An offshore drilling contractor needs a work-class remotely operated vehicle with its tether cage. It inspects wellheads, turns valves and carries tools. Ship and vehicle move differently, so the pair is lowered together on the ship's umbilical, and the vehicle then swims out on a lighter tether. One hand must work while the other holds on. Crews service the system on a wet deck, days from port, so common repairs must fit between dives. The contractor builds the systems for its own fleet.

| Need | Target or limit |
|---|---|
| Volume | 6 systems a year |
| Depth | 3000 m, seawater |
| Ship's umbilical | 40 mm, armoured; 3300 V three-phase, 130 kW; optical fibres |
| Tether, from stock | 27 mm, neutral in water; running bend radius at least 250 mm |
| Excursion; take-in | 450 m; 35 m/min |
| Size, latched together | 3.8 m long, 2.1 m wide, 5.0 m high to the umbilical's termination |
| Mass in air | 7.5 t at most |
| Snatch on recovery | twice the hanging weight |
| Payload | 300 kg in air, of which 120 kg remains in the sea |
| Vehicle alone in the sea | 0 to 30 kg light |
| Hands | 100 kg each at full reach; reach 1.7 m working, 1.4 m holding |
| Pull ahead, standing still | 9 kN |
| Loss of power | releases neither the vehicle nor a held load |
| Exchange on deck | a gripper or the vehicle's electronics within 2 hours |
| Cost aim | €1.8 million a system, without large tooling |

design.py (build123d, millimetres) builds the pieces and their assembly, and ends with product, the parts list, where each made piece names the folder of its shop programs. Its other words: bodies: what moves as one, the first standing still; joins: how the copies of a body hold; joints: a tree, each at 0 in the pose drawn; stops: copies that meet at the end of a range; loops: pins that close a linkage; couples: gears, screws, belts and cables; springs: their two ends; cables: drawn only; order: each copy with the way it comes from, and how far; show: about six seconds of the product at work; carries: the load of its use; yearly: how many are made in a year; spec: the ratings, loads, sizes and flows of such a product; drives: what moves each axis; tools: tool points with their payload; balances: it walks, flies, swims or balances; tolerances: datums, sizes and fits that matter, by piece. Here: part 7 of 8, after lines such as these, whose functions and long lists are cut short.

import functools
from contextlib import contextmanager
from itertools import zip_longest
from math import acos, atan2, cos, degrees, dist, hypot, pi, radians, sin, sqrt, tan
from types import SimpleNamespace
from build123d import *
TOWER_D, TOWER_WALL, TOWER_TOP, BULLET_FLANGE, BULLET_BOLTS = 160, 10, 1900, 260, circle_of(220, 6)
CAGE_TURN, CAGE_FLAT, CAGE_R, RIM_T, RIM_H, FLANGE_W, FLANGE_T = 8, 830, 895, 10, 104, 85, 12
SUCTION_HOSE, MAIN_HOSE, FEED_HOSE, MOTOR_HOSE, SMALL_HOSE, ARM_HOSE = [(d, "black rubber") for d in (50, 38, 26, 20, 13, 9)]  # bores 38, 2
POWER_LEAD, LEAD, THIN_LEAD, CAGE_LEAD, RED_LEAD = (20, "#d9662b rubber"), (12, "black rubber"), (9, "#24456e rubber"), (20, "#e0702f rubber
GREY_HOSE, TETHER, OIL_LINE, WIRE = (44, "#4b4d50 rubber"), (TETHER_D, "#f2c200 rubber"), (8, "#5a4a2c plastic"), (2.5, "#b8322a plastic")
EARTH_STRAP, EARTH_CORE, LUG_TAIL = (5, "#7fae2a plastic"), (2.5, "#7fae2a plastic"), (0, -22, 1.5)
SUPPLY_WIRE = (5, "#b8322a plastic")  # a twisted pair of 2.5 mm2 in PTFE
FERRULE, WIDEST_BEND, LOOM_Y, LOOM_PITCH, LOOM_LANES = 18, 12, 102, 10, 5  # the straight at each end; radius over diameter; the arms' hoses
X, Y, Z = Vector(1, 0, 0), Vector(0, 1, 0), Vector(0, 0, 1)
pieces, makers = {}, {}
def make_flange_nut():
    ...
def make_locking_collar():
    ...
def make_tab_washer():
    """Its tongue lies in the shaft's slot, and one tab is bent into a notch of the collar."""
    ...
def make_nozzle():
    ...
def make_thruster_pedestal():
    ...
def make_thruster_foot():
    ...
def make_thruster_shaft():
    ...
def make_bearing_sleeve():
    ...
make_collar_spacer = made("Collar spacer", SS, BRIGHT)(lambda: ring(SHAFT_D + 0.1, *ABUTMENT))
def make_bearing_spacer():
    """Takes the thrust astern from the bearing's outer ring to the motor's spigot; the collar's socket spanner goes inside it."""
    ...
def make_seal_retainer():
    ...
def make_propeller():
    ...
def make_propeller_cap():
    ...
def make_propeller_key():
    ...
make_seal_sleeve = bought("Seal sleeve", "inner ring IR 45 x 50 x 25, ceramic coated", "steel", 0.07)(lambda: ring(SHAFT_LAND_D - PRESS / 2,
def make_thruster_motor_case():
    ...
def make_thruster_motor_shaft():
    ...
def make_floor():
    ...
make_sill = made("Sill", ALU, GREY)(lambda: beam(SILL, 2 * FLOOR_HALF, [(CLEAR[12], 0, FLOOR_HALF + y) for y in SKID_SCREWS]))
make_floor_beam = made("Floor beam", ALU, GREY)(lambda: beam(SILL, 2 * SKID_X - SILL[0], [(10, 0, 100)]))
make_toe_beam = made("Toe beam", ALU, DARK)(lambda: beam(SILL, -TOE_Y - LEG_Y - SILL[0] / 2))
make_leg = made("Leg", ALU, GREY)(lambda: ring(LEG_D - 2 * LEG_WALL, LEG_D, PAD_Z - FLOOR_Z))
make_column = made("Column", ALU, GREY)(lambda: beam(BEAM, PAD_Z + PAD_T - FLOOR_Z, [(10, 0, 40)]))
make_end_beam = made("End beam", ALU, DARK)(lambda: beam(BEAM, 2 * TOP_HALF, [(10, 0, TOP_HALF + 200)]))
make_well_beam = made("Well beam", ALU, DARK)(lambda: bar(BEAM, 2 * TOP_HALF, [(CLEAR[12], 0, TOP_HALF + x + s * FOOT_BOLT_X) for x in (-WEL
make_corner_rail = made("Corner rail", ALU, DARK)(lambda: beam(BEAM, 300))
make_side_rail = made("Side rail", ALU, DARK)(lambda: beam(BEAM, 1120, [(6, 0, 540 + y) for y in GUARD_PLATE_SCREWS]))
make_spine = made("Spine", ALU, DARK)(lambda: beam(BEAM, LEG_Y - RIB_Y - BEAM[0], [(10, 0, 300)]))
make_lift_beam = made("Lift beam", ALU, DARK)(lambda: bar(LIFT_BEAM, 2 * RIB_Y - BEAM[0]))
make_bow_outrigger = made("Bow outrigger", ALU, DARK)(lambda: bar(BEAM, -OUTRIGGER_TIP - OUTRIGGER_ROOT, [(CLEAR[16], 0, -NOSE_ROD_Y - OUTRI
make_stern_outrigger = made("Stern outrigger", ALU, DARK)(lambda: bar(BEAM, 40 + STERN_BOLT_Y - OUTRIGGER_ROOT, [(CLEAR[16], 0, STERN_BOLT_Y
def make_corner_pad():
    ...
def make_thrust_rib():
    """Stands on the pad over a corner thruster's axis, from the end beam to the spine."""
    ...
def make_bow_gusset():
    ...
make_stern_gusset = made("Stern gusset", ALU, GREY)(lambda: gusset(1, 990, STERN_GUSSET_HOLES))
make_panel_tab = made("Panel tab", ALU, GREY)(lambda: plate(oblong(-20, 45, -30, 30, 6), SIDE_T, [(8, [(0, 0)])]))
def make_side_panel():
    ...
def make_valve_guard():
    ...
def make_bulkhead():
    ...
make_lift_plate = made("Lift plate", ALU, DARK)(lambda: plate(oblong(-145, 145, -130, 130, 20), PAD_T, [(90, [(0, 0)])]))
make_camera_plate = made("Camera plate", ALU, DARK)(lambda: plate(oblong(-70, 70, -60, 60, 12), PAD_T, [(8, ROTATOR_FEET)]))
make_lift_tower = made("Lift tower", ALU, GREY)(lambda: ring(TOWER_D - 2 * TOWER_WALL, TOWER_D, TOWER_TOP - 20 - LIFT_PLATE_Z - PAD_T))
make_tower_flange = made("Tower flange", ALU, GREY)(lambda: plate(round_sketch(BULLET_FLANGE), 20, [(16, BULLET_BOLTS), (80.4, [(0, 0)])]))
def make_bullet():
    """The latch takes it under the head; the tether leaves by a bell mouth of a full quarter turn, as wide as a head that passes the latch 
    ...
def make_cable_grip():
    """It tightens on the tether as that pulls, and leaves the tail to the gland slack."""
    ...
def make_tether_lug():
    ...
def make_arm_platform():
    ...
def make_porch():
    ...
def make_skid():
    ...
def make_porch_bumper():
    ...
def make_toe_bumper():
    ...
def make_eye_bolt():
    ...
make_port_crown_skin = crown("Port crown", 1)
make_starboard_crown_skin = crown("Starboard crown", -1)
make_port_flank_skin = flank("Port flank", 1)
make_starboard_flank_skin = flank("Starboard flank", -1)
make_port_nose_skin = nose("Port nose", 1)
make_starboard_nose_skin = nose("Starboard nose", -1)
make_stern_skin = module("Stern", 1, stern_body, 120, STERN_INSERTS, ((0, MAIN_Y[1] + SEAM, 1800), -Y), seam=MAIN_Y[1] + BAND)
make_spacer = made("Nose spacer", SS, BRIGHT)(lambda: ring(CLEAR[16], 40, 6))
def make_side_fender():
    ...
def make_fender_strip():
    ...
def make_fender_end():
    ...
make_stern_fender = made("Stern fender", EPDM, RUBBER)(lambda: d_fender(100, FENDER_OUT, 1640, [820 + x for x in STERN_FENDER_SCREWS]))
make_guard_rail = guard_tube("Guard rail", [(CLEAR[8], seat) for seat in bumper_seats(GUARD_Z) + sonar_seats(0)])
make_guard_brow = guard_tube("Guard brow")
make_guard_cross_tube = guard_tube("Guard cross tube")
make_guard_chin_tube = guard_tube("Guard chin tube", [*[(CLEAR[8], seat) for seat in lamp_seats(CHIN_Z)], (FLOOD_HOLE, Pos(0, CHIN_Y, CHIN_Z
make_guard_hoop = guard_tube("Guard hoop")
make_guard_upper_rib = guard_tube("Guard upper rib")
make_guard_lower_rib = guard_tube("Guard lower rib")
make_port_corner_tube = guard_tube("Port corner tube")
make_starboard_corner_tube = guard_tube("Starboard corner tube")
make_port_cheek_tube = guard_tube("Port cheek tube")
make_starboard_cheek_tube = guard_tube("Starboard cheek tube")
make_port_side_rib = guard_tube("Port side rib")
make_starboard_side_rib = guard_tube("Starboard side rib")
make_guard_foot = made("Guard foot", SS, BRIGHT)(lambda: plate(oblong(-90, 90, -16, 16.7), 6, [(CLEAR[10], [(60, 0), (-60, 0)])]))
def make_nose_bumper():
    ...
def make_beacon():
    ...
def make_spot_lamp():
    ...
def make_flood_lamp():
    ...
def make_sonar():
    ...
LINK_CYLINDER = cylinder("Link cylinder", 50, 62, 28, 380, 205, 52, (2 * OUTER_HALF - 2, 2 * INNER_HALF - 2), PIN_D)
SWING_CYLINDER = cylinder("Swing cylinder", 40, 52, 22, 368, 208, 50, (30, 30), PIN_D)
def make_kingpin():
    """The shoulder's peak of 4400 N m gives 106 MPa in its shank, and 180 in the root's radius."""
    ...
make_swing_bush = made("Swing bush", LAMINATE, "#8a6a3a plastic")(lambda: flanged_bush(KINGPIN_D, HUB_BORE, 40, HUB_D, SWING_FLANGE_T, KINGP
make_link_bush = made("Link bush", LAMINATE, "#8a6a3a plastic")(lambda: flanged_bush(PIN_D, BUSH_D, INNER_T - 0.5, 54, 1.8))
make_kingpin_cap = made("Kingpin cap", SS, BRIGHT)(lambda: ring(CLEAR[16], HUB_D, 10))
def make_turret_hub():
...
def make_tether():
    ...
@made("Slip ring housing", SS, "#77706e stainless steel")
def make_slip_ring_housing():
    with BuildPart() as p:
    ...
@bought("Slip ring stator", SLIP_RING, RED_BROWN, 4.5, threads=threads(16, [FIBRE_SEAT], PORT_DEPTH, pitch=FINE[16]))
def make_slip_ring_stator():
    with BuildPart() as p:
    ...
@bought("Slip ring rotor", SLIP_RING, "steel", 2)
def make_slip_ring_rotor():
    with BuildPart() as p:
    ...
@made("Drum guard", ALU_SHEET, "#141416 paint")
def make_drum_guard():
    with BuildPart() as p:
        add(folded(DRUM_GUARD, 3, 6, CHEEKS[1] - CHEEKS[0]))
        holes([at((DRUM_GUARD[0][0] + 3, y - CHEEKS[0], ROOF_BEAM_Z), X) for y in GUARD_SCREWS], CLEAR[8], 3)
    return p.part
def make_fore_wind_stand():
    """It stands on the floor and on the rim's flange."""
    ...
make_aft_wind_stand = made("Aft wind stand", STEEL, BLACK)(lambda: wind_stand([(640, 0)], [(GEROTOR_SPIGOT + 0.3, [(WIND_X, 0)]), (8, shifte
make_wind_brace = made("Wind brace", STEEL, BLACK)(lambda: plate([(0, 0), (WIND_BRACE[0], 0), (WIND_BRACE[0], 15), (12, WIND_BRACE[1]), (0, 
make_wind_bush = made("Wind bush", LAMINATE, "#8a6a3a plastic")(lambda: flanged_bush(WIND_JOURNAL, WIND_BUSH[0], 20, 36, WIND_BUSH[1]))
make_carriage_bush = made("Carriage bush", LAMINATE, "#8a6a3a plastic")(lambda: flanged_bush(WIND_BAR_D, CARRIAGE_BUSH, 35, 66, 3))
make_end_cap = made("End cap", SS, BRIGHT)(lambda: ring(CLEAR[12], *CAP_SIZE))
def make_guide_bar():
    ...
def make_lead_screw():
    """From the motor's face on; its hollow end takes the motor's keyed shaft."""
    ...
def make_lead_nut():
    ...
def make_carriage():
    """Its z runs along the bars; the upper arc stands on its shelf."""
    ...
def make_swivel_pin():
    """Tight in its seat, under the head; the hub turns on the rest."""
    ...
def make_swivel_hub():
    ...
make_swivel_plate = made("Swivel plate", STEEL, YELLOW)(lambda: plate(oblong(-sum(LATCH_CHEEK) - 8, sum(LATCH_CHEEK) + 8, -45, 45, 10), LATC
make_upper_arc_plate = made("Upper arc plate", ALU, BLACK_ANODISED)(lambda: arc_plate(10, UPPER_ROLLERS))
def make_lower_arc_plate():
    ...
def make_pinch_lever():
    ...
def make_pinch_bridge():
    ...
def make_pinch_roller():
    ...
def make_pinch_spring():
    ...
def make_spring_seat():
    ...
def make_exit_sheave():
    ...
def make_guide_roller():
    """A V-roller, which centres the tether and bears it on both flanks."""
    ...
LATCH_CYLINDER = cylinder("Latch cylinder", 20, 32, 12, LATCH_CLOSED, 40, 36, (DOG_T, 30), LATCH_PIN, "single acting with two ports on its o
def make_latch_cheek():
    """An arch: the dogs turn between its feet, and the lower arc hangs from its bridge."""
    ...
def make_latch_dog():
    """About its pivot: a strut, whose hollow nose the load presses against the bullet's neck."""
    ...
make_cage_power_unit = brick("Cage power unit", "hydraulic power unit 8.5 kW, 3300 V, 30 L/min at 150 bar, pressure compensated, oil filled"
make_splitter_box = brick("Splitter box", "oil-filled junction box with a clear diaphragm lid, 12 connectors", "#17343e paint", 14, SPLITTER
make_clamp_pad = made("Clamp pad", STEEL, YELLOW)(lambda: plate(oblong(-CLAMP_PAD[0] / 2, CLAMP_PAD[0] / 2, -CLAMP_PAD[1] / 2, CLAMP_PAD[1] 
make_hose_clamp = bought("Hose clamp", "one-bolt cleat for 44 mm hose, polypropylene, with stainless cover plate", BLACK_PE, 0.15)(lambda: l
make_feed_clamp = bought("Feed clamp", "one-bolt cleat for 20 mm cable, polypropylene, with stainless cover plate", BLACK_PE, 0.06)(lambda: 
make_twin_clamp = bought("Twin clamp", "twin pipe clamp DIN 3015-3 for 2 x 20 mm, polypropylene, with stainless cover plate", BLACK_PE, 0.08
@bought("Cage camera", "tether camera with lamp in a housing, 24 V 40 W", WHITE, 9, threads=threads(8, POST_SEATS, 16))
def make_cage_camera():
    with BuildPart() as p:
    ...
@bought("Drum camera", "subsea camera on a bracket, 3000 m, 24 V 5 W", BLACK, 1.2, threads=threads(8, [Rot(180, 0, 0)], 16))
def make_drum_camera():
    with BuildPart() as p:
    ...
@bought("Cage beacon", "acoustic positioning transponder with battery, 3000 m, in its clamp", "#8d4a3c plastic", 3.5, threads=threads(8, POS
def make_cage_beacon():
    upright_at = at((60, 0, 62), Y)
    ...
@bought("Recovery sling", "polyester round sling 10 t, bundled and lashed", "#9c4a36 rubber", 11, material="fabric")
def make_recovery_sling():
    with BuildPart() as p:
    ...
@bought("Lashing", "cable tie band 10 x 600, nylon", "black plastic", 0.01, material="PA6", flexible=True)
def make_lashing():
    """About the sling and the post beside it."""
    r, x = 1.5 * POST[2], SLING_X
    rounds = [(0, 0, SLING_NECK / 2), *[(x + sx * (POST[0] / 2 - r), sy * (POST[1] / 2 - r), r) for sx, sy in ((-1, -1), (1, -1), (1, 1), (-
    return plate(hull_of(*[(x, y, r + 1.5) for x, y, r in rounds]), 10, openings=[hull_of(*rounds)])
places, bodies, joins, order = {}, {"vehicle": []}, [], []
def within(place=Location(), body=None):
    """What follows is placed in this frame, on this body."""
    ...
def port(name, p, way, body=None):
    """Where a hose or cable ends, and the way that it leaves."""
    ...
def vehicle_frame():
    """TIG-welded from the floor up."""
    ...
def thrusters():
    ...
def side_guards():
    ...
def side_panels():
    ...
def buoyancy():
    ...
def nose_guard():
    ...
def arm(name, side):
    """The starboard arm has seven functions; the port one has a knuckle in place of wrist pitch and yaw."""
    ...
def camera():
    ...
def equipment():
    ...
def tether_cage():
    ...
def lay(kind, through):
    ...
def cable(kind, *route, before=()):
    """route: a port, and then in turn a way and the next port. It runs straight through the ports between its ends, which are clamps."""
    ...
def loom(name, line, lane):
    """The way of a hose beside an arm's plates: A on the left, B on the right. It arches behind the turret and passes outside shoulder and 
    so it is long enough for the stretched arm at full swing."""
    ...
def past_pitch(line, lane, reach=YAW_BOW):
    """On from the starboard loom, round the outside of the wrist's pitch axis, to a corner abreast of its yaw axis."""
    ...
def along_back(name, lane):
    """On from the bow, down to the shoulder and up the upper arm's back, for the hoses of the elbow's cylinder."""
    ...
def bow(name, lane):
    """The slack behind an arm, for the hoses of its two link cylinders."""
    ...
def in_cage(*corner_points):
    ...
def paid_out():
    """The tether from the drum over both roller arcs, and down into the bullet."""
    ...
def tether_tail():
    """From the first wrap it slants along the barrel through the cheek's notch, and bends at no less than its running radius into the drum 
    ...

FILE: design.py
def harness():
    with within(Rot(0, 0, CAGE_TURN), "cage"):
        port("tower", (0, 0, TOWER_TOP - 10), -Z, "vehicle")
    # Tether and 3.3 kV
    cable(TETHER, "tower", [735, 520], "termination 6", before=paid_out())
    lay(TETHER, tether_tail())
    cable(POWER_LEAD, "drum box pigtail", [110, 130], "pigtail grommet", [320, 700], "slip ring rotor")
    cable(GREY_HOSE, "slip ring", [80, *in_cage((-215, -690, 3740), (250, -690, 3770)), 300], "grey hose clamp 1", [60, *in_cage((420, -700, 2930)), 160], "cage box 3")
    cable(CAGE_LEAD, "cage box 2", [60, *in_cage((530, -645, 2680), (620, -635, 3100), (400, -615, 3450), (-40, -620, 3720), (-330, -620, 3540)), 65], "slip ring fibres")
    cable(POWER_LEAD, "umbilical", [160, 70], "feed clamp 1", [200, 150], "feed clamp 2", [200, 100], "feed clamp 3", [100, 100], "feed clamp 4", [100, 100], "feed clamp 5", [60, 180], "cage box 6")
    cable(POWER_LEAD, "cage box 5", [105, 115], "cage power unit 4")
    cable(LEAD, "cage box 4", [150, 90], "cage transformer in")
    cable(POWER_LEAD, "termination 3", [110, (-260, 275, 1185), 120], "main motor")
    cable(LEAD, "termination 2", [75, (-300, 25, 1130), (-240, 25, 1070), 40], "transformer in")
    # 120 V, 24 V, fibres and signals in the vehicle
    cable(LEAD, "transformer out", [55, (-15, 5, 840), 145], "pod 10")
    cable(THIN_LEAD, "termination 1", [470, 80], "pod 12")
    cable(LEAD, "pod 4", [80, (-300, -480, 485), (390, -70, 1025), (655, 5, 1030), (670, 40, 990), 55], "thruster pack signal")
    cable(THIN_LEAD, "pod 9", [125, (-440, -330, 405), 65], "log 1")
    cable(THIN_LEAD, "thruster pack sensors", [135, (545, 80, 1020), (330, 165, 1015), (230, 265, 985), 95], "main reservoir 1")
    cable(THIN_LEAD, "pod 7", [245, (-110, -1430, 1105), (-5, -1700, 1520), (-10, -1730, 1975), 75], "port spot lamp")
    cable(THIN_LEAD, "pod 8", [240, (-285, -1180, 820), (-130, -1505, 1205), (0, -1710, 1480), (30, -1710, 2015), 55], "starboard spot lamp")
    cable(LEAD, "pod 1", [25, (-545, -770, 310), (-325, -925, 365), 100], "port pack signal")
    cable(LEAD, "pod 2", [70, (-190, -545, 445), 75], "starboard pack signal")
    cable(THIN_LEAD, "pod 3", [95, (-55, -510, 295), (355, -500, 355), 110], "navigator 1")
    cable(THIN_LEAD, "pod 5", [500, (-120, -1230, 1090), "pan head", (-35, -1295, 935), 160], "camera")
    cable(THIN_LEAD, "pod 6", [25, (-625, -530, 400), (-490, -805, 525), 50], "camera pan in")
    cable(THIN_LEAD, "camera pan out", [200, 190], "camera tilt")
    cable(LEAD, "pod 13", [280, (-365, -1165, 745), (-115, -1475, 1090), 65], "lamp 1 in")
    cable(LEAD, "lamp 1 out", [80, 80], "lamp 2 in")
    cable(LEAD, "pod 14", [100, (-415, -1160, 810), 60], "lamp 3 out")
    cable(LEAD, "lamp 3 in", [80, 80], "lamp 4 out")
    cable(THIN_LEAD, "pod 11", [40, (-530, -820, 455), 55], "sonar")
    # 120 V, 24 V, fibres and signals in the cage
    cable(LEAD, "cage transformer out", [100, (-175, 300, 2490), 640], "cage pod 4")
    cable(CAGE_LEAD, "cage pod 2", [230, (155, -585, 2805), *in_cage((150, -640, 2935), (560, -590, 2960), (725, -400, 3150)), 95], "cage camera")
    cable(LEAD, "cage pod 1", [60, (45, -420, 2315), (140, -350, 2315), (230, -135, 2335), 70], "cage pack signal")
    cable(THIN_LEAD, "cage box 1", [205, 60], "cage pod 3")
    cable(RED_LEAD, "splitter 1", [80, *in_cage((530, -470, 2418), (660, -480, 2290), (730, -400, 2370), (570, -350, 2450)), 110], "cage pack sensors")
    cable(THIN_LEAD, "splitter 2", [95, (455, 145, 2170), *in_cage((346, 715, 2450), (346, 715, 3300)), (215, 735, 3345), (200, 730, 3365), 205], "drum motor sensor")  # up the post it is tied to the drum's hoses
    cable(THIN_LEAD, "splitter 3", [100, (340, 185, 2340), (395, 530, 2450), 30], "level wind motor sensor")
    cable(THIN_LEAD, "splitter 4", [115, *in_cage((310, 230, 2260)), 95], "sheave motor sensor")
    cable(THIN_LEAD, "splitter 5", [90, (75, 320, 2195), (-20, 410, 2250), 135], "aft latch switches")
    cable(THIN_LEAD, "splitter 6", [60, 160], "fore latch switches")
    cable(THIN_LEAD, "cage pod 5", [110, (245, -320, 2230), (625, 150, 2515), 110], "drum camera")
    # Earth straps
    cable(EARTH_STRAP, "termination lid earth", [45, (-555, -315, 1000), 50], "termination wall earth")
    cable(EARTH_STRAP, "termination bond", [25, 35], "termination frame earth")
    cable(EARTH_STRAP, "cage box lid earth", [115, 50], "cage box wall earth")
    cable(EARTH_STRAP, "cage box bond", [25, 35], "cage box frame earth")
    cable(EARTH_STRAP, "drum box lid earth", [55, (310, 620, 3565), 50], "drum box wall earth")
    cable(EARTH_STRAP, "drum box bond", [90, 80], "drum box frame earth")
    cable(EARTH_STRAP, "drum box earth core", [35, 30], "drum box earth")
    cable(EARTH_STRAP, "pod cap earth", [45, 45], "pod frame earth")
    cable(EARTH_STRAP, "cage pod cap earth", [45, 45], "cage pod frame earth")
    # Inside the two pods
    cable(EARTH_CORE, "pod supply 4", [25, (-600, -150, 365), (-625, -170, 325), (-640, -195, 265), 25], "pod tray earth")
    cable(EARTH_CORE, "cage pod supply 4", [60, (-325, -250, 2210), 30], "cage pod tray earth")
    cable(WIRE, "pod 10 inside", [90, 50], "pod supply 1")
    cable(WIRE, "pod 12 inside", [25, 40], "pod multiplexer 1")
    cable(WIRE, "pod 4 inside", [95, 30], "pod outlet 1a")
    cable(WIRE, "pod 9 inside", [95, 40], "pod outlet 6a")
    cable(WIRE, "pod 7 inside", [90, 60], "pod outlet 4a")
    cable(WIRE, "pod 8 inside", [55, 70], "pod outlet 4b")
    cable(WIRE, "pod 1 inside", [115, (-545, 30, 355), 50], "pod outlet 2a")
    cable(WIRE, "pod 2 inside", [90, 45], "pod valve bus")
    cable(WIRE, "pod 3 inside", [90, 40], "pod outlet 6b")
    cable(WIRE, "pod 5 inside", [90, 50], "pod outlet 5a")
    cable(WIRE, "pod 6 inside", [175, 100], "pod outlet 3a")
    cable(WIRE, "pod 13 inside", [40, 25], "dimmer 1")
    cable(WIRE, "pod 14 inside", [55, 145], "dimmer 2")
    cable(WIRE, "pod supply 3", [30, (-490, -70, 325), (-490, 0, 265), (-520, 35, 250), 40], "dimmer 120 V")
    cable(WIRE, "pod multiplexer 5", [50, (-655, 25, 270), 35], "dimmer bus")
    cable(WIRE, "pod 11 inside", [335, 40], "pod outlet 5b")
    cable(WIRE, "cage pod 4 inside", [45, 35], "cage pod supply 1")
    cable(WIRE, "cage pod 5 inside", [25, 45], "cage pod outlet 5b")
    cable(WIRE, "cage pod 3 inside", [95, (-275, -210, 2300), 45], "cage pod multiplexer 1")
    cable(WIRE, "cage pod 2 inside", [35, 30], "cage pod outlet 5a")
    cable(WIRE, "cage pod 1 inside", [55, 60], "cage pod valve bus")
    cable(SUPPLY_WIRE, "pod supply 2", [30, (-550, -145, 370), 45], "pod 24 V")
    cable(WIRE, "pod multiplexer 2", [25, (-550, -10, 355), 40], "pod multiplexer")
    cable(WIRE, "pod multiplexer 3", [35, 35], "pod stop loop")
    cable(WIRE, "pod leak probe", [50, (-440, 130, 220), 55], "pod sump")
    cable(WIRE, "pod multiplexer 4", [40, 50], "pod multiplexer feed")
    cable(SUPPLY_WIRE, "cage pod supply 2", [36, 45], "cage pod 24 V")
    cable(WIRE, "cage pod multiplexer 3", [25, (-210, -5, 2285), 75], "cage pod multiplexer")
    cable(WIRE, "cage pod multiplexer 2", [45, 30], "cage pod stop loop")
    cable(WIRE, "cage pod leak probe", [60, (-206, 97, 2240), (-210, 112, 2185), 40], "cage pod sump")
    cable(WIRE, "cage pod multiplexer 4", [40, 30], "cage pod multiplexer feed")
    # Oil for the thrusters
    cable(SUCTION_HOSE, "main reservoir outlet", [80, 435], "main pump S")
    cable(MAIN_HOSE, "main pump P", [125, (295, -335, 800), (250, 585, 740), 85], "main filter 1")
    cable(FEED_HOSE, "main filter 4", [175, 195], "thruster pack P")
    cable(FEED_HOSE, "main filter 3", [110, (575, 245, 565), (585, 65, 685), (575, -440, 820), 65], "thruster pack P2")
    cable(FEED_HOSE, "thruster pack T", [135, (365, 515, 715), (-5, 470, 675), 145], "return filter 4")
    cable(FEED_HOSE, "thruster pack T2", [165, (250, -590, 945), 130], "return filter 3")
    cable(MAIN_HOSE, "return filter 1", [60, (-335, 640, 645), (-390, 575, 850), 85], "main reservoir 3")
    cable(MOTOR_HOSE, "fore port thruster A", [185, (565, -730, 545), 145], "fore port thruster motor A")
    cable(MOTOR_HOSE, "fore port thruster B", [85, (430, -255, 525), (555, -730, 580), 135], "fore port thruster motor B")
    cable(MOTOR_HOSE, "fore starboard thruster A", [50, (325, -115, 550), (215, -310, 635), (175, -365, 645), (-235, -940, 750), 75], "fore starboard thruster motor A")
    cable(MOTOR_HOSE, "fore starboard thruster B", [155, (40, -555, 640), (-270, -880, 765), 90], "fore starboard thruster motor B")
    cable(MOTOR_HOSE, "port lift thruster A", [285, (110, -750, 865), 205], "port lift thruster motor A")
    cable(MOTOR_HOSE, "port lift thruster B", [35, (425, -100, 425), (85, -745, 920), 230], "port lift thruster motor B")
    cable(MOTOR_HOSE, "starboard lift thruster A", [140, (-175, -885, 1075), 105], "starboard lift thruster motor A")
    cable(MOTOR_HOSE, "starboard lift thruster B", [235, (-25, -555, 785), 300], "starboard lift thruster motor B")
    cable(MOTOR_HOSE, "stern lift thruster A", [110, (255, 230, 625), (180, 775, 920), 240], "stern lift thruster motor A")
    cable(MOTOR_HOSE, "stern lift thruster B", [175, (535, 305, 690), (170, 870, 1070), 125], "stern lift thruster motor B")
    cable(MOTOR_HOSE, "aft starboard thruster A", [205, (175, 250, 675), (-155, 565, 710), 125], "aft starboard thruster motor A")
    cable(MOTOR_HOSE, "aft starboard thruster B", [105, (370, 725, 450), 95], "aft starboard thruster motor B")
    cable(MOTOR_HOSE, "aft port thruster A", [75, (245, 215, 545), (170, 510, 590), 105], "aft port thruster motor A")
    cable(MOTOR_HOSE, "aft port thruster B", [165, (500, 270, 580), 70], "aft port thruster motor B")
    # Case drains and relief lines, each to its reservoir, the thrusters' by way of the drain manifold
    cable(SMALL_HOSE, "fore port thruster motor drain", [125, 90], "fore port thruster drain")
    cable(SMALL_HOSE, "fore starboard thruster motor drain", [145, (-130, -750, 750), 95], "fore starboard thruster drain")
    cable(SMALL_HOSE, "port lift thruster motor drain", [50, 50], "port lift thruster drain")
    cable(SMALL_HOSE, "starboard lift thruster motor drain", [70, (-270, -465, 955), (-320, -70, 680), 50], "starboard lift thruster drain")
    cable(SMALL_HOSE, "stern lift thruster motor drain", [50, 70], "stern lift thruster drain")
    cable(SMALL_HOSE, "aft starboard thruster motor drain", [255, 105], "aft starboard thruster drain")
    cable(SMALL_HOSE, "aft port thruster motor drain", [195, (190, 630, 780), 55], "aft port thruster drain")
    cable(FEED_HOSE, "drain outlet", [70, (-210, 435, 690), 95], "main reservoir motor drains")
    cable(FEED_HOSE, "main pump drain", [185, 190], "main reservoir pump drain")
    cable(FEED_HOSE, "main filter 2", [245, 545], "main reservoir relief")
    cable(MOTOR_HOSE, "tool pump drain", [150, (355, 70, 440), 40], "tool reservoir pump drain")
    cable(MOTOR_HOSE, "tool filter 1", [140, 30], "tool reservoir relief")
    cable(MOTOR_HOSE, "cage filter 1", [405, 135], "cage reservoir relief")
    # Oil for the arms
    cable(MAIN_HOSE, "tool reservoir outlet", [215, (195, -90, 780), 200], "tool pump S")
    cable(MOTOR_HOSE, "tool pump P", [125, (215, 470, 640), (255, 695, 645), 100], "tool filter 2")
    cable(MOTOR_HOSE, "tool filter 3", [170, (400, 450, 525), 210], "port pack P")
    cable(MOTOR_HOSE, "port pack T", [35, (145, -655, 205), 190], "tool reservoir 4")
    cable(MOTOR_HOSE, "tool filter 4", [280, (160, 505, 800), (-70, -55, 720), (-160, -500, 610), (-145, -710, 315), 65], "starboard pack P")
    cable(MOTOR_HOSE, "starboard pack T", [70, (290, -280, 325), 200], "tool reservoir 3")
    # The starboard arm
    cable(ARM_HOSE, "starboard swing A", [50, 155], "starboard swing cylinder A")
    cable(ARM_HOSE, "starboard shoulder A", [70, *bow("starboard", 1), 25], "starboard shoulder cylinder A")
    cable(ARM_HOSE, "starboard elbow A", [75, *along_back("starboard", 0), 60], "starboard elbow cylinder A")
    cable(ARM_HOSE, "starboard jaw A", [55, *past_pitch("A", 3), 165], "starboard jaw cylinder A")
    cable(ARM_HOSE, "starboard wrist A", [60, *past_pitch("A", 2), 155], "starboard wrist motor A")
    cable(ARM_HOSE, "starboard wrist yaw A", [45, *past_pitch("A", 1, LOOM_Y), (-385, -2030, 930), 65], "starboard wrist yaw actuator A")
    cable(ARM_HOSE, "starboard wrist pitch A", [55, *loom("starboard", "A", 0), 60], "starboard wrist pitch actuator A")
    cable(ARM_HOSE, "starboard swing B", [105, 170], "starboard swing cylinder B")
    cable(ARM_HOSE, "starboard shoulder B", [70, (-445, -940, 465), *bow("starboard", 2), 25], "starboard shoulder cylinder B")
    cable(ARM_HOSE, "starboard elbow B", [70, (-365, -940, 285), *along_back("starboard", 3), 50], "starboard elbow cylinder B")
    cable(ARM_HOSE, "starboard jaw B", [30, (-455, -1195, 280), *past_pitch("B", 3), 165], "starboard jaw cylinder B")
    cable(ARM_HOSE, "starboard wrist B", [30, (-465, -1175, 285), *past_pitch("B", 2), 155], "starboard wrist motor B")
    cable(ARM_HOSE, "starboard wrist yaw B", [30, (-455, -1170, 310), *past_pitch("B", 1, LOOM_Y), (-585, -1715, 900), 65], "starboard wrist yaw actuator B")
    cable(ARM_HOSE, "starboard wrist pitch B", [35, (-465, -1060, 310), *loom("starboard", "B", 0), 60], "starboard wrist pitch actuator B")
    cable(THIN_LEAD, "starboard pack sensors", [65, *past_pitch("A", 4), 70], "starboard joint sensors")
    # The port arm
    cable(ARM_HOSE, "port swing A", [40, 100], "port swing cylinder A")
    cable(ARM_HOSE, "port shoulder A", [70, *bow("port", 1), 25], "port shoulder cylinder A")
    cable(ARM_HOSE, "port elbow A", [75, *along_back("port", 0), 60], "port elbow cylinder A")
    cable(ARM_HOSE, "port jaw A", [65, (420, -1130, 265), *loom("port", "A", 0), 55], "port jaw cylinder A")
    cable(ARM_HOSE, "port wrist A", [40, (480, -1075, 320), *loom("port", "A", 1), 70], "port wrist motor A")
    cable(ARM_HOSE, "port swing B", [75, 110], "port swing cylinder B")
    cable(ARM_HOSE, "port shoulder B", [40, (425, -1150, 470), (515, -1190, 700), *bow("port", 2), 25], "port shoulder cylinder B")
    cable(ARM_HOSE, "port elbow B", [40, (535, -1180, 690), *along_back("port", 3), 50], "port elbow cylinder B")
    cable(ARM_HOSE, "port jaw B", [55, (415, -1045, 285), *loom("port", "B", 0), 55], "port jaw cylinder B")
    cable(ARM_HOSE, "port wrist B", [35, (405, -1115, 320), *loom("port", "B", 1), 75], "port wrist motor B")
    cable(THIN_LEAD, "port pack sensors", [110, (420, -970, 325), *loom("port", "A", 2), 420], "port joint sensors")
    # Oil in the cage
    cable(FEED_HOSE, "cage reservoir outlet", [65, (25, 160, 2325), 310], "cage power unit 1")
    cable(MOTOR_HOSE, "cage power unit 2", [160, (-140, 365, 2490), 145], "cage filter 2")
    cable(MOTOR_HOSE, "cage filter 4", [80, (210, 515, 2505), 125], "cage pack P")
    cable(MOTOR_HOSE, "cage pack T", [115, (405, 320, 2350), 670], "cage reservoir return")
    cable(MOTOR_HOSE, "drum A", [190, (335, 420, 2125), 65], "drum A clamp 1", [100, 100], "drum A clamp 2", [100, 100], "drum A clamp 3", [85, (190, 745, 3495), 50], "drum motor A")
    cable(MOTOR_HOSE, "drum B", [160, 100], "drum B clamp 1", [100, 100], "drum B clamp 2", [100, 100], "drum B clamp 3", [45, (190, 695, 3390), (180, 715, 3435), (110, 845, 3695), 25], "drum motor B")
    cable(SMALL_HOSE, "level wind A", [80, (730, 165, 2235), (660, 500, 2855), 170], "level wind motor A")
    cable(SMALL_HOSE, "level wind B", [120, (515, 0, 2105), (295, 545, 2450), 125], "level wind motor B")
    cable(SMALL_HOSE, "sheave A", [145, (420, 10, 2325), *in_cage((330, 250, 2260)), 55], "sheave motor A")
    cable(SMALL_HOSE, "sheave B", [90, (415, 105, 2310), *in_cage((350, 270, 2260)), 60], "sheave motor B")
    cable(ARM_HOSE, "latch A", [305, 245], "fore latch cylinder A")
    cable(ARM_HOSE, "fore latch cylinder B", [195, "cage", *in_cage((-70, -425, 2205), (-70, -150, 2205), (-120, 0, 2205), (-70, 150, 2205), (-70, 400, 2205)), 170], "aft latch cylinder B")
    # Compensation oil, which keeps every housing half a bar over the sea
    cable(OIL_LINE, "fore seal compensator 1", [30, 30], "fore port thruster oil")
    cable(OIL_LINE, "fore seal compensator 2", [30, (330, -905, 870), 85], "port lift thruster oil")
    cable(OIL_LINE, "fore seal compensator 3", [40, 50], "fore starboard thruster oil")
    cable(OIL_LINE, "fore seal compensator 4", [130, (600, -1060, 660), *loom("port", "B", 2), (480, -1705, 925), 60], "port wrist oil")
    cable(OIL_LINE, "fore seal compensator 5", [65, (605, -970, 560), *past_pitch("B", 4), 110], "starboard wrist oil")
    cable(OIL_LINE, "fore seal compensator 6", [40, 85], "starboard lift thruster oil")
    cable(OIL_LINE, "aft seal compensator 1", [30, 30], "aft port thruster oil")
    cable(OIL_LINE, "aft seal compensator 3", [40, 40], "aft starboard thruster oil")
    cable(OIL_LINE, "aft seal compensator 4", [35, 85], "stern lift thruster oil")
    cable(OIL_LINE, "valve compensator 4", [75, 90], "starboard pack oil")
    cable(OIL_LINE, "valve compensator 5", [55, 85], "port pack oil")
    cable(OIL_LINE, "valve compensator 6", [55, (-105, -820, 725), (270, -390, 1025), (380, -300, 1105), 120], "thruster pack oil")
    cable(OIL_LINE, "termination compensator 5", [40, (-380, 555, 640), 50], "termination 5")
    cable(OIL_LINE, "motor compensator 3", [75, (235, -30, 520), 50], "main motor oil")
    cable(OIL_LINE, "motor compensator 4", [100, 35], "bell housing oil")
    cable(OIL_LINE, "aft cage compensator 4", [80, (-195, 275, 2420), (95, 100, 2345), 60], "cage pack oil")
    cable(OIL_LINE, "fore cage compensator 2", [95, (5, -880, 3000), 30], "slip ring oil")
    cable(OIL_LINE, "aft cage compensator 3", [50, 50], "cage power unit 3")


vehicle_frame()
equipment()
thrusters()
camera()
side_guards()
arm("starboard", -1)
arm("port", 1)
buoyancy()
nose_guard()
side_panels()
tether_cage()
harness()

if __name__ == "__main__":
    assembly = Compound(children=[
        *[place * make_floor() for place in places["Floor"]],  # Floor
        *[place * make_sill() for place in places["Sill"]],  # Sill
        *[place * make_floor_beam() for place in places["Floor beam"]],  # Floor beam
        *[place * make_toe_beam() for place in places["Toe beam"]],  # Toe beam
        *[place * make_arm_platform() for place in places["Arm platform"]],  # Arm platform
        *[place * make_porch() for place in places["Porch"]],  # Porch
        *[place * make_column() for place in places["Column"]],  # Column
        *[place * make_leg() for place in places["Leg"]],  # Leg
        *[place * make_stern_gusset() for place in places["Stern gusset"]],  # Stern gusset
        *[place * make_panel_tab() for place in places["Panel tab"]],  # Panel tab
        *[place * make_corner_pad() for place in places["Corner pad"]],  # Corner pad
        *[place * make_corner_rail() for place in places["Corner rail"]],  # Corner rail
        *[place * make_bow_gusset() for place in places["Bow gusset"]],  # Bow gusset
        *[place * make_bulkhead() for place in places["Bulkhead"]],  # Bulkhead
        *[place * make_end_beam() for place in places["End beam"]],  # End beam
        *[place * make_well_beam() for place in places["Well beam"]],  # Well beam
        *[place * make_side_rail() for place in places["Side rail"]],  # Side rail
        *[place * make_spine() for place in places["Spine"]],  # Spine
        *[place * make_thrust_rib() for place in places["Thrust rib"]],  # Thrust rib
        *[place * make_stern_outrigger() for place in places["Stern outrigger"]],  # Stern outrigger
        *[place * make_lift_beam() for place in places["Lift beam"]],  # Lift beam
        *[place * make_bow_outrigger() for place in places["Bow outrigger"]],  # Bow outrigger
        *[place * make_camera_plate() for place in places["Camera plate"]],  # Camera plate
        *[place * make_lift_plate() for place in places["Lift plate"]],  # Lift plate
        *[place * make_lift_tower() for place in places["Lift tower"]],  # Lift tower
        *[place * make_tether_lug() for place in places["Tether lug"]],  # Tether lug
        *[place * make_cable_grip() for place in places["Cable grip"]],  # Cable grip

        *[place * makers["Bolt M16x60"]() for place in places["Bolt M16x60"]],  # Bolt M16x60
        *[place * makers["Lock nut M16"]() for place in places["Lock nut M16"]],  # Lock nut M16
        *[place * make_tower_flange() for place in places["Tower flange"]],  # Tower flange
        *[place * make_bullet() for place in places["Bullet"]],  # Bullet
        *[place * makers["Bolt M16x45"]() for place in places["Bolt M16x45"]],  # Bolt M16x45
        *[place * make_skid() for place in places["Skid"]],  # Skid
        *[place * makers["Screw M12x110"]() for place in places["Screw M12x110"]],  # Screw M12x110
        *[place * make_toe_bumper() for place in places["Toe bumper"]],  # Toe bumper
        *[place * makers["Countersunk screw M10x60"]() for place in places["Countersunk screw M10x60"]],  # Countersunk screw M10x60
        *[place * make_eye_bolt() for place in places["Eye bolt"]],  # Eye bolt
        *[place * make_porch_bumper() for place in places["Porch bumper"]],  # Porch bumper
        *[place * makers["Screw M8x30"]() for place in places["Screw M8x30"]],  # Screw M8x30
        *[place * make_tool_manifold() for place in places["Tool manifold"]],  # Tool manifold
        *[place * make_small_valve() for place in places["Small valve"]],  # Small valve
        *[place * make_fine_valve() for place in places["Fine valve"]],  # Fine valve
        *[place * make_blanking_plate() for place in places["Blanking plate"]],  # Blanking plate
        *[place * makers["Hose end M16"]() for place in places["Hose end M16"]],  # Hose end M16
        *[place * makers["Port plug M16"]() for place in places["Port plug M16"]],  # Port plug M16
        *[place * makers["Hose end M20"]() for place in places["Hose end M20"]],  # Hose end M20
        *[place * makers["Port plug M20"]() for place in places["Port plug M20"]],  # Port plug M20
        *[place * make_board_support() for place in places["Board support"]],  # Board support
        *[place * make_driver_board() for place in places["Driver board"]],  # Driver board
        *[place * make_tool_cover_gasket() for place in places["Tool cover gasket"]],  # Tool cover gasket
        *[place * make_tool_valve_cover() for place in places["Tool valve cover"]],  # Tool valve cover
        *[place * makers["Screw M6x85"]() for place in places["Screw M6x85"]],  # Screw M6x85
        *[place * make_connector() for place in places["Connector"]],  # Connector
        *[place * make_bleed_plug() for place in places["Bleed plug"]],  # Bleed plug
        *[place * makers["Screw M10x70"]() for place in places["Screw M10x70"]],  # Screw M10x70
        *[place * make_compensator() for place in places["Compensator"]],  # Compensator
        *[place * makers["Screw M10x25"]() for place in places["Screw M10x25"]],  # Screw M10x25
        *[place * make_main_motor_case() for place in places["Main motor case"]],  # Main motor case
        *[place * make_main_motor_shaft() for place in places["Main motor shaft"]],  # Main motor shaft
        *[place * make_coupling() for place in places["Coupling"]],  # Coupling
        *[place * makers["Seal ring 258x3"]() for place in places["Seal ring 258x3"]],  # Seal ring 258x3
        *[place * make_bell_housing() for place in places["Bell housing"]],  # Bell housing
        *[place * makers["Screw M16x50"]() for place in places["Screw M16x50"]],  # Screw M16x50
        *[place * makers["Seal ring 160x3"]() for place in places["Seal ring 160x3"]],  # Seal ring 160x3
        *[place * make_pump_case() for place in places["Pump case"]],  # Pump case
        *[place * make_pump_shaft() for place in places["Pump shaft"]],  # Pump shaft
        *[place * makers["Bolt M20x60"]() for place in places["Bolt M20x60"]],  # Bolt M20x60
        *[place * make_oil_nipple() for place in places["Oil nipple"]],  # Oil nipple
        *[place * makers["Bolt M16x50"]() for place in places["Bolt M16x50"]],  # Bolt M16x50
        *[place * make_drain_manifold() for place in places["Drain manifold"]],  # Drain manifold
        *[place * make_navigator() for place in places["Navigator"]],  # Navigator
        *[place * make_doppler_log() for place in places["Doppler log"]],  # Doppler log
        *[place * make_filter() for place in places["Filter"]],  # Filter
        *[place * make_reservoir() for place in places["Reservoir"]],  # Reservoir
        *[place * makers["Screw M12x25"]() for place in places["Screw M12x25"]],  # Screw M12x25
        *[place * make_anode() for place in places["Anode"]],  # Anode
        *[place * make_trim_weight() for place in places["Trim weight"]],  # Trim weight
        *[place * make_transformer() for place in places["Transformer"]],  # Transformer
        *[place * make_saddle() for place in places["Saddle"]],  # Saddle
        *[place * make_earth_lug() for place in places["Earth lug"]],  # Earth lug
        *[place * makers["Screw M6x10"]() for place in places["Screw M6x10"]],  # Screw M6x10
        *[place * make_pod_tube() for place in places["Pod tube"]],  # Pod tube
        *[place * make_pod_cap() for place in places["Pod cap"]],  # Pod cap
        *[place * makers["Seal ring 196x5"]() for place in places["Seal ring 196x5"]],  # Seal ring 196x5
        *[place * make_button_anode() for place in places["Button anode"]],  # Button anode
        *[place * make_fibre_connector() for place in places["Fibre connector"]],  # Fibre connector
        *[place * make_pod_chassis() for place in places["Pod chassis"]],  # Pod chassis
        *[place * makers["Screw M6x16"]() for place in places["Screw M6x16"]],  # Screw M6x16
        *[place * make_power_supply() for place in places["Power supply"]],  # Power supply
        *[place * makers["Screw M4x8"]() for place in places["Screw M4x8"]],  # Screw M4x8
        *[place * make_multiplexer() for place in places["Multiplexer"]],  # Multiplexer
        *[place * make_controller_board() for place in places["Controller board"]],  # Controller board
        *[place * make_lamp_dimmer() for place in places["Lamp dimmer"]],  # Lamp dimmer
        *[place * make_bonding_screw() for place in places["Bonding screw"]],  # Bonding screw
        *[place * make_blank_pod_cap() for place in places["Blank pod cap"]],  # Blank pod cap
        *[place * make_saddle_cap() for place in places["Saddle cap"]],  # Saddle cap
        *[place * makers["Screw M12x200"]() for place in places["Screw M12x200"]],  # Screw M12x200
        *[place * make_thruster_manifold() for place in places["Thruster manifold"]],  # Thruster manifold
        *[place * make_thruster_valve() for place in places["Thruster valve"]],  # Thruster valve
        *[place * makers["Hose end M27"]() for place in places["Hose end M27"]],  # Hose end M27
        *[place * make_thruster_cover_gasket() for place in places["Thruster cover gasket"]],  # Thruster cover gasket
        *[place * make_thruster_valve_cover() for place in places["Thruster valve cover"]],  # Thruster valve cover
        *[place * makers["Screw M6x95"]() for place in places["Screw M6x95"]],  # Screw M6x95
        *[place * makers["Screw M10x90"]() for place in places["Screw M10x90"]],  # Screw M10x90
        *[place * make_junction_box() for place in places["Junction box"]],  # Junction box
        *[place * make_sealing_screw() for place in places["Sealing screw"]],  # Sealing screw
        *[place * make_terminal_block() for place in places["Terminal block"]],  # Terminal block
        *[place * make_penetrator() for place in places["Penetrator"]],  # Penetrator
        *[place * make_cable_gland() for place in places["Cable gland"]],  # Cable gland
        *[place * make_box_gasket() for place in places["Box gasket"]],  # Box gasket
        *[place * make_box_lid() for place in places["Box lid"]],  # Box lid
        *[place * makers["Screw M6x35"]() for place in places["Screw M6x35"]],  # Screw M6x35
        *[place * make_thruster_pedestal() for place in places["Thruster pedestal"]],  # Thruster pedestal
        *[place * makers["Thrust bearing outer"]() for place in places["Thrust bearing outer"]],  # Thrust bearing outer
        *[place * makers["Thrust bearing inner"]() for place in places["Thrust bearing inner"]],  # Thrust bearing inner
        *[place * make_bearing_spacer() for place in places["Bearing spacer"]],  # Bearing spacer
        *[place * make_bearing_sleeve() for place in places["Bearing sleeve"]],  # Bearing sleeve
        *[place * makers["Needle bearing outer"]() for place in places["Needle bearing outer"]],  # Needle bearing outer
        *[place * makers["Needle bearing inner"]() for place in places["Needle bearing inner"]],  # Needle bearing inner
        *[place * make_thruster_shaft() for place in places["Thruster shaft"]],  # Thruster shaft
        *[place * make_seal_sleeve() for place in places["Seal sleeve"]],  # Seal sleeve
        *[place * make_collar_spacer() for place in places["Collar spacer"]],  # Collar spacer
        *[place * make_tab_washer() for place in places["Tab washer"]],  # Tab washer
        *[place * make_locking_collar() for place in places["Locking collar"]],  # Locking collar
        *[place * make_seal_retainer() for place in places["Seal retainer"]],  # Seal retainer
        *[place * makers["Seal ring 60x3"]() for place in places["Seal ring 60x3"]],  # Seal ring 60x3
        *[place * makers["Oil seal"]() for place in places["Oil seal"]],  # Oil seal
        *[place * makers["Sea seal"]() for place in places["Sea seal"]],  # Sea seal
        *[place * makers["Screw M5x20"]() for place in places["Screw M5x20"]],  # Screw M5x20
        *[place * makers["Seal ring 82x3"]() for place in places["Seal ring 82x3"]],  # Seal ring 82x3
        *[place * make_thruster_motor_case() for place in places["Thruster motor case"]],  # Thruster motor case
        *[place * make_thruster_motor_shaft() for place in places["Thruster motor shaft"]],  # Thruster motor shaft
        *[place * makers["Screw M12x35"]() for place in places["Screw M12x35"]],  # Screw M12x35
        *[place * make_propeller_key() for place in places["Propeller key"]],  # Propeller key
        *[place * make_propeller() for place in places["Propeller"]],  # Propeller
        *[place * make_flange_nut() for place in places["Flange nut"]],  # Flange nut
        *[place * make_propeller_cap() for place in places["Propeller cap"]],  # Propeller cap
        *[place * makers["Screw M6x20"]() for place in places["Screw M6x20"]],  # Screw M6x20
        *[place * make_thruster_foot() for place in places["Thruster foot"]],  # Thruster foot
        *[place * makers["Countersunk screw M12x45"]() for place in places["Countersunk screw M12x45"]],  # Countersunk screw M12x45
        *[place * make_nozzle() for place in places["Nozzle"]],  # Nozzle
        *[place * makers["Countersunk screw M8x40"]() for place in places["Countersunk screw M8x40"]],  # Countersunk screw M8x40
        *[place * makers["Bolt M12x35"]() for place in places["Bolt M12x35"]],  # Bolt M12x35
        *[place * makers["Bolt M12x100"]() for place in places["Bolt M12x100"]],  # Bolt M12x100
        *[place * make_rotator_case() for place in places["Rotator case"]],  # Rotator case
        *[place * make_rotator_flange() for place in places["Rotator flange"]],  # Rotator flange
        *[place * makers["Screw M8x20"]() for place in places["Screw M8x20"]],  # Screw M8x20
        *[place * make_pan_bracket() for place in places["Pan bracket"]],  # Pan bracket
        *[place * make_tilt_plate() for place in places["Tilt plate"]],  # Tilt plate
        *[place * makers["Countersunk screw M6x20"]() for place in places["Countersunk screw M6x20"]],  # Countersunk screw M6x20
        *[place * make_camera() for place in places["Camera"]],  # Camera
        *[place * make_valve_guard() for place in places["Valve guard"]],  # Valve guard
        *[place * makers["Screw M6x12"]() for place in places["Screw M6x12"]],  # Screw M6x12
        *[place * make_kingpin() for place in places["Kingpin"]],  # Kingpin
        *[place * makers["Countersunk screw M12x35"]() for place in places["Countersunk screw M12x35"]],  # Countersunk screw M12x35
        *[place * make_turret_hub() for place in places["Turret hub"]],  # Turret hub
        *[place * make_swing_bush() for place in places["Swing bush"]],  # Swing bush
        *[place * make_right_turret_plate() for place in places["Right turret plate"]],  # Right turret plate
        *[place * make_link_bush() for place in places["Link bush"]],  # Link bush
        *[place * make_left_turret_plate() for place in places["Left turret plate"]],  # Left turret plate
        *[place * makers["Dowel 10x30"]() for place in places["Dowel 10x30"]],  # Dowel 10x30
        *[place * makers["Swing cylinder barrel"]() for place in places["Swing cylinder barrel"]],  # Swing cylinder barrel
        *[place * makers["Swing cylinder rod"]() for place in places["Swing cylinder rod"]],  # Swing cylinder rod
        *[place * make_anchor_block() for place in places["Anchor block"]],  # Anchor block
        *[place * make_swing_pin() for place in places["Swing pin"]],  # Swing pin
        *[place * makers["Countersunk screw M6x16"]() for place in places["Countersunk screw M6x16"]],  # Countersunk screw M6x16
        *[place * make_kingpin_cap() for place in places["Kingpin cap"]],  # Kingpin cap
        *[place * makers["Screw M16x35"]() for place in places["Screw M16x35"]],  # Screw M16x35
        *[place * make_forearm_web() for place in places["Forearm web"]],  # Forearm web
        *[place * make_vane_actuator_case() for place in places["Vane actuator case"]],  # Vane actuator case
        *[place * make_vane_actuator_shaft() for place in places["Vane actuator shaft"]],  # Vane actuator shaft
        *[place * makers["Link cylinder barrel"]() for place in places["Link cylinder barrel"]],  # Link cylinder barrel
        *[place * makers["Link cylinder rod"]() for place in places["Link cylinder rod"]],  # Link cylinder rod
        *[place * make_right_forearm_plate() for place in places["Right forearm plate"]],  # Right forearm plate
        *[place * make_left_forearm_plate() for place in places["Left forearm plate"]],  # Left forearm plate
        *[place * makers["Screw M8x25"]() for place in places["Screw M8x25"]],  # Screw M8x25
        *[place * make_short_pin() for place in places["Short pin"]],  # Short pin
        *[place * makers["Countersunk screw M6x12"]() for place in places["Countersunk screw M6x12"]],  # Countersunk screw M6x12
        *[place * make_long_hose_end() for place in places["Long hose end"]],  # Long hose end
        *[place * make_back_web() for place in places["Back web"]],  # Back web
        *[place * make_arm_spacer() for place in places["Arm spacer"]],  # Arm spacer
        *[place * make_right_upper_plate() for place in places["Right upper plate"]],  # Right upper plate
        *[place * make_left_upper_plate() for place in places["Left upper plate"]],  # Left upper plate
        *[place * make_long_pin() for place in places["Long pin"]],  # Long pin
        *[place * make_wrist_yoke() for place in places["Wrist yoke"]],  # Wrist yoke
        *[place * make_wrist_motor_case() for place in places["Wrist motor case"]],  # Wrist motor case
        *[place * make_wrist_motor_shaft() for place in places["Wrist motor shaft"]],  # Wrist motor shaft
        *[place * makers["Seal ring 70x3"]() for place in places["Seal ring 70x3"]],  # Seal ring 70x3
        *[place * make_wrist_housing() for place in places["Wrist housing"]],  # Wrist housing
        *[place * makers["Wrist bearing outer"]() for place in places["Wrist bearing outer"]],  # Wrist bearing outer
        *[place * makers["Wrist bearing inner"]() for place in places["Wrist bearing inner"]],  # Wrist bearing inner
        *[place * make_cone_spacer() for place in places["Cone spacer"]],  # Cone spacer
        *[place * makers["Wrist seal"]() for place in places["Wrist seal"]],  # Wrist seal
        *[place * make_wrist_spindle() for place in places["Wrist spindle"]],  # Wrist spindle
        *[place * makers["Screw M6x80"]() for place in places["Screw M6x80"]],  # Screw M6x80
        *[place * makers["Dowel 6x20"]() for place in places["Dowel 6x20"]],  # Dowel 6x20
        *[place * makers["Seal ring 20x3"]() for place in places["Seal ring 20x3"]],  # Seal ring 20x3
        *[place * make_jaw_cylinder_case() for place in places["Jaw cylinder case"]],  # Jaw cylinder case
        *[place * make_jaw_cylinder_rod() for place in places["Jaw cylinder rod"]],  # Jaw cylinder rod
        *[place * make_jaw_body() for place in places["Jaw body"]],  # Jaw body
        *[place * makers["Screw M8x70"]() for place in places["Screw M8x70"]],  # Screw M8x70
        *[place * make_finger() for place in places["Finger"]],  # Finger
        *[place * makers["Dowel 12x70"]() for place in places["Dowel 12x70"]],  # Dowel 12x70
        *[place * makers["Dowel 12x40"]() for place in places["Dowel 12x40"]],  # Dowel 12x40
        *[place * make_knuckle() for place in places["Knuckle"]],  # Knuckle
        *[place * make_port_flank_skin() for place in places["Port flank skin"]],  # Port flank skin
        *[place * makers["Port flank foam"]() for place in places["Port flank foam"]],  # Port flank foam
        *[place * make_starboard_flank_skin() for place in places["Starboard flank skin"]],  # Starboard flank skin
        *[place * makers["Starboard flank foam"]() for place in places["Starboard flank foam"]],  # Starboard flank foam
        *[place * make_port_crown_skin() for place in places["Port crown skin"]],  # Port crown skin
        *[place * makers["Port crown foam"]() for place in places["Port crown foam"]],  # Port crown foam
        *[place * make_starboard_crown_skin() for place in places["Starboard crown skin"]],  # Starboard crown skin
        *[place * makers["Starboard crown foam"]() for place in places["Starboard crown foam"]],  # Starboard crown foam
        *[place * make_port_nose_skin() for place in places["Port nose skin"]],  # Port nose skin
        *[place * makers["Port nose foam"]() for place in places["Port nose foam"]],  # Port nose foam
        *[place * make_starboard_nose_skin() for place in places["Starboard nose skin"]],  # Starboard nose skin
        *[place * makers["Starboard nose foam"]() for place in places["Starboard nose foam"]],  # Starboard nose foam
        *[place * make_stern_skin() for place in places["Stern skin"]],  # Stern skin
        *[place * makers["Stern foam"]() for place in places["Stern foam"]],  # Stern foam
        *[place * makers["Tie rod M20"]() for place in places["Tie rod M20"]],  # Tie rod M20
        *[place * makers["Tie rod M16"]() for place in places["Tie rod M16"]],  # Tie rod M16
        *[place * make_spacer() for place in places["Nose spacer"]],  # Nose spacer
        *[place * makers["Bolt M16x130"]() for place in places["Bolt M16x130"]],  # Bolt M16x130
        *[place * make_side_fender() for place in places["Side fender"]],  # Side fender
        *[place * make_fender_strip() for place in places["Fender strip"]],  # Fender strip
        *[place * makers["Screw M10x50"]() for place in places["Screw M10x50"]],  # Screw M10x50
        *[place * make_fender_end() for place in places["Fender end"]],  # Fender end
        *[place * make_stern_fender() for place in places["Stern fender"]],  # Stern fender
        *[place * make_spot_lamp() for place in places["Spot lamp"]],  # Spot lamp
        *[place * make_guard_cross_tube() for place in places["Guard cross tube"]],  # Guard cross tube
        *[place * make_guard_upper_rib() for place in places["Guard upper rib"]],  # Guard upper rib
        *[place * make_guard_hoop() for place in places["Guard hoop"]],  # Guard hoop
        *[place * make_guard_brow() for place in places["Guard brow"]],  # Guard brow
        *[place * make_port_corner_tube() for place in places["Port corner tube"]],  # Port corner tube
        *[place * make_starboard_corner_tube() for place in places["Starboard corner tube"]],  # Starboard corner tube
        *[place * make_guard_lower_rib() for place in places["Guard lower rib"]],  # Guard lower rib
        *[place * make_port_side_rib() for place in places["Port side rib"]],  # Port side rib
        *[place * make_starboard_side_rib() for place in places["Starboard side rib"]],  # Starboard side rib
        *[place * make_port_cheek_tube() for place in places["Port cheek tube"]],  # Port cheek tube
        *[place * make_starboard_cheek_tube() for place in places["Starboard cheek tube"]],  # Starboard cheek tube
        *[place * make_guard_chin_tube() for place in places["Guard chin tube"]],  # Guard chin tube
        *[place * make_guard_rail() for place in places["Guard rail"]],  # Guard rail
        *[place * make_guard_foot() for place in places["Guard foot"]],  # Guard foot
        *[place * make_nose_bumper() for place in places["Nose bumper"]],  # Nose bumper
        *[place * make_flood_lamp() for place in places["Flood lamp"]],  # Flood lamp
        *[place * makers["Bolt M8x50"]() for place in places["Bolt M8x50"]],  # Bolt M8x50
        *[place * make_sonar() for place in places["Sonar"]],  # Sonar
        *[place * makers["Screw M8x55"]() for place in places["Screw M8x55"]],  # Screw M8x55
        *[place * makers["Screw M10x40"]() for place in places["Screw M10x40"]],  # Screw M10x40
        *[place * make_beacon() for place in places["Beacon"]],  # Beacon
        *[place * make_side_panel() for place in places["Side panel"]],  # Side panel
        *[place * makers["Countersunk screw M8x16"]() for place in places["Countersunk screw M8x16"]],  # Countersunk screw M8x16
        *[place * make_cage_floor() for place in places["Cage floor"]],  # Cage floor
        *[place * make_main_post() for place in places["Main post"]],  # Main post
        *[place * make_long_girder() for place in places["Long girder"]],  # Long girder
        *[place * make_cross_girder() for place in places["Cross girder"]],  # Cross girder
        *[place * make_latch_cheek() for place in places["Latch cheek"]],  # Latch cheek
        *[place * make_swivel_plate() for place in places["Swivel plate"]],  # Swivel plate
        *[place * make_box_carrier() for place in places["Box carrier"]],  # Box carrier
        *[place * make_roof_beam() for place in places["Roof beam"]],  # Roof beam
        *[place * make_gimbal_beam() for place in places["Gimbal beam"]],  # Gimbal beam
        *[place * make_clamp_pad() for place in places["Clamp pad"]],  # Clamp pad
        *[place * make_cage_roof() for place in places["Cage roof"]],  # Cage roof
        *[place * make_bearing_shelf() for place in places["Bearing shelf"]],  # Bearing shelf
        *[place * make_shelf_web() for place in places["Shelf web"]],  # Shelf web
        *[place * make_ledge() for place in places["Ledge"]],  # Ledge
        *[place * make_sill_bar() for place in places["Sill bar"]],  # Sill bar
        *[place * make_lintel_web() for place in places["Lintel web"]],  # Lintel web
        *[place * make_lintel_rib() for place in places["Lintel rib"]],  # Lintel rib
        *[place * make_cage_gusset() for place in places["Cage gusset"]],  # Cage gusset
        *[place * make_shelf_lug() for place in places["Shelf lug"]],  # Shelf lug
        *[place * make_sill_block() for place in places["Sill block"]],  # Sill block
        *[place * make_sill_lug() for place in places["Sill lug"]],  # Sill lug
        *[place * make_post_rib() for place in places["Post rib"]],  # Post rib
        *[place * make_end_rim() for place in places["End rim"]],  # End rim
        *[place * make_side_rim() for place in places["Side rim"]],  # Side rim
        *[place * make_corner_rim() for place in places["Corner rim"]],  # Corner rim
        *[place * make_rim_flange() for place in places["Rim flange"]],  # Rim flange
        *[place * make_post_toe() for place in places["Post toe"]],  # Post toe
        *[place * make_fore_wind_stand() for place in places["Fore wind stand"]],  # Fore wind stand
        *[place * make_wind_brace() for place in places["Wind brace"]],  # Wind brace
        *[place * make_aft_wind_stand() for place in places["Aft wind stand"]],  # Aft wind stand
        *[place * make_funnel() for place in places["Funnel"]],  # Funnel
        *[place * makers["Bolt M12x60"]() for place in places["Bolt M12x60"]],  # Bolt M12x60
        *[place * make_docking_pad() for place in places["Docking pad"]],  # Docking pad
        *[place * make_wind_bush() for place in places["Wind bush"]],  # Wind bush
        *[place * make_swivel_pin() for place in places["Swivel pin"]],  # Swivel pin
        *[place * make_lower_arc_plate() for place in places["Lower arc plate"]],  # Lower arc plate
        *[place * make_swivel_hub() for place in places["Swivel hub"]],  # Swivel hub
        *[place * makers["Small gerotor case"]() for place in places["Small gerotor case"]],  # Small gerotor case
        *[place * makers["Small gerotor shaft"]() for place in places["Small gerotor shaft"]],  # Small gerotor shaft
        *[place * make_exit_sheave() for place in places["Exit sheave"]],  # Exit sheave
        *[place * make_end_washer() for place in places["End washer"]],  # End washer
        *[place * make_guide_roller() for place in places["Guide roller"]],  # Guide roller
        *[place * makers["Dowel 12x100"]() for place in places["Dowel 12x100"]],  # Dowel 12x100
        *[place * makers["Screw M8x120"]() for place in places["Screw M8x120"]],  # Screw M8x120
        *[place * makers["Lock nut M8"]() for place in places["Lock nut M8"]],  # Lock nut M8
        *[place * make_pinch_bridge() for place in places["Pinch bridge"]],  # Pinch bridge
        *[place * make_pinch_lever() for place in places["Pinch lever"]],  # Pinch lever
        *[place * make_pinch_roller() for place in places["Pinch roller"]],  # Pinch roller
        *[place * makers["Dowel 12x60"]() for place in places["Dowel 12x60"]],  # Dowel 12x60
        *[place * makers["Tie rod M8"]() for place in places["Tie rod M8"]],  # Tie rod M8
        *[place * make_pinch_spring() for place in places["Pinch spring"]],  # Pinch spring
        *[place * make_spring_seat() for place in places["Spring seat"]],  # Spring seat
        *[place * make_end_cap() for place in places["End cap"]],  # End cap
        *[place * makers["Screw M12x30"]() for place in places["Screw M12x30"]],  # Screw M12x30
        *[place * make_carriage() for place in places["Carriage"]],  # Carriage
        *[place * make_carriage_bush() for place in places["Carriage bush"]],  # Carriage bush
        *[place * make_lead_nut() for place in places["Lead nut"]],  # Lead nut
        *[place * make_upper_arc_plate() for place in places["Upper arc plate"]],  # Upper arc plate
        *[place * makers["Dowel 12x80"]() for place in places["Dowel 12x80"]],  # Dowel 12x80
        *[place * makers["Screw M8x100"]() for place in places["Screw M8x100"]],  # Screw M8x100
        *[place * make_guide_bar() for place in places["Guide bar"]],  # Guide bar
        *[place * make_lead_screw() for place in places["Lead screw"]],  # Lead screw
        *[place * make_latch_dog() for place in places["Latch dog"]],  # Latch dog
        *[place * makers["Dowel 25x90"]() for place in places["Dowel 25x90"]],  # Dowel 25x90
        *[place * makers["Latch cylinder barrel"]() for place in places["Latch cylinder barrel"]],  # Latch cylinder barrel
        *[place * makers["Latch cylinder rod"]() for place in places["Latch cylinder rod"]],  # Latch cylinder rod
        *[place * makers["Dowel 16x90"]() for place in places["Dowel 16x90"]],  # Dowel 16x90
        *[place * makers["Dowel 16x30"]() for place in places["Dowel 16x30"]],  # Dowel 16x30
        *[place * make_cage_pod_cap() for place in places["Cage pod cap"]],  # Cage pod cap
        *[place * make_latch_valve() for place in places["Latch valve"]],  # Latch valve
        *[place * make_drum_valve() for place in places["Drum valve"]],  # Drum valve
        *[place * make_cage_power_unit() for place in places["Cage power unit"]],  # Cage power unit
        *[place * make_splitter_box() for place in places["Splitter box"]],  # Splitter box
        *[place * make_cradle_end() for place in places["Cradle end"]],  # Cradle end
        *[place * make_cradle_cheek() for place in places["Cradle cheek"]],  # Cradle cheek
        *[place * make_roll_bush() for place in places["Roll bush"]],  # Roll bush
        *[place * make_socket() for place in places["Socket"]],  # Socket
        *[place * make_umbilical() for place in places["Umbilical"]],  # Umbilical
        *[place * make_pitch_bush() for place in places["Pitch bush"]],  # Pitch bush
        *[place * make_gimbal_shim() for place in places["Gimbal shim"]],  # Gimbal shim
        *[place * make_gimbal_pin() for place in places["Gimbal pin"]],  # Gimbal pin
        *[place * makers["Screw M10x30"]() for place in places["Screw M10x30"]],  # Screw M10x30
        *[place * make_drum_barrel() for place in places["Drum barrel"]],  # Drum barrel
        *[place * make_drum_cheek() for place in places["Drum cheek"]],  # Drum cheek
        *[place * make_aft_drum_cheek() for place in places["Aft drum cheek"]],  # Aft drum cheek
        *[place * make_drum_end() for place in places["Drum end"]],  # Drum end
        *[place * make_drum_ring() for place in places["Drum ring"]],  # Drum ring
        *[place * make_stub_shaft() for place in places["Stub shaft"]],  # Stub shaft
        *[place * makers["Screw M16x45"]() for place in places["Screw M16x45"]],  # Screw M16x45
        *[place * make_drum_gear() for place in places["Drum gear"]],  # Drum gear
        *[place * makers["Screw M12x80"]() for place in places["Screw M12x80"]],  # Screw M12x80
        *[place * makers["Screw M12x40"]() for place in places["Screw M12x40"]],  # Screw M12x40
        *[place * make_cable_cleat() for place in places["Cable cleat"]],  # Cable cleat
        *[place * make_grommet() for place in places["Grommet"]],  # Grommet
        *[place * make_drum_box() for place in places["Drum box"]],  # Drum box

        *[place * make_drum_box_gasket() for place in places["Drum box gasket"]],  # Drum box gasket
        *[place * make_drum_box_lid() for place in places["Drum box lid"]],  # Drum box lid
        *[place * make_tether() for place in places["Tether"]],  # Tether
        *[place * make_pillow_block() for place in places["Pillow block"]],  # Pillow block
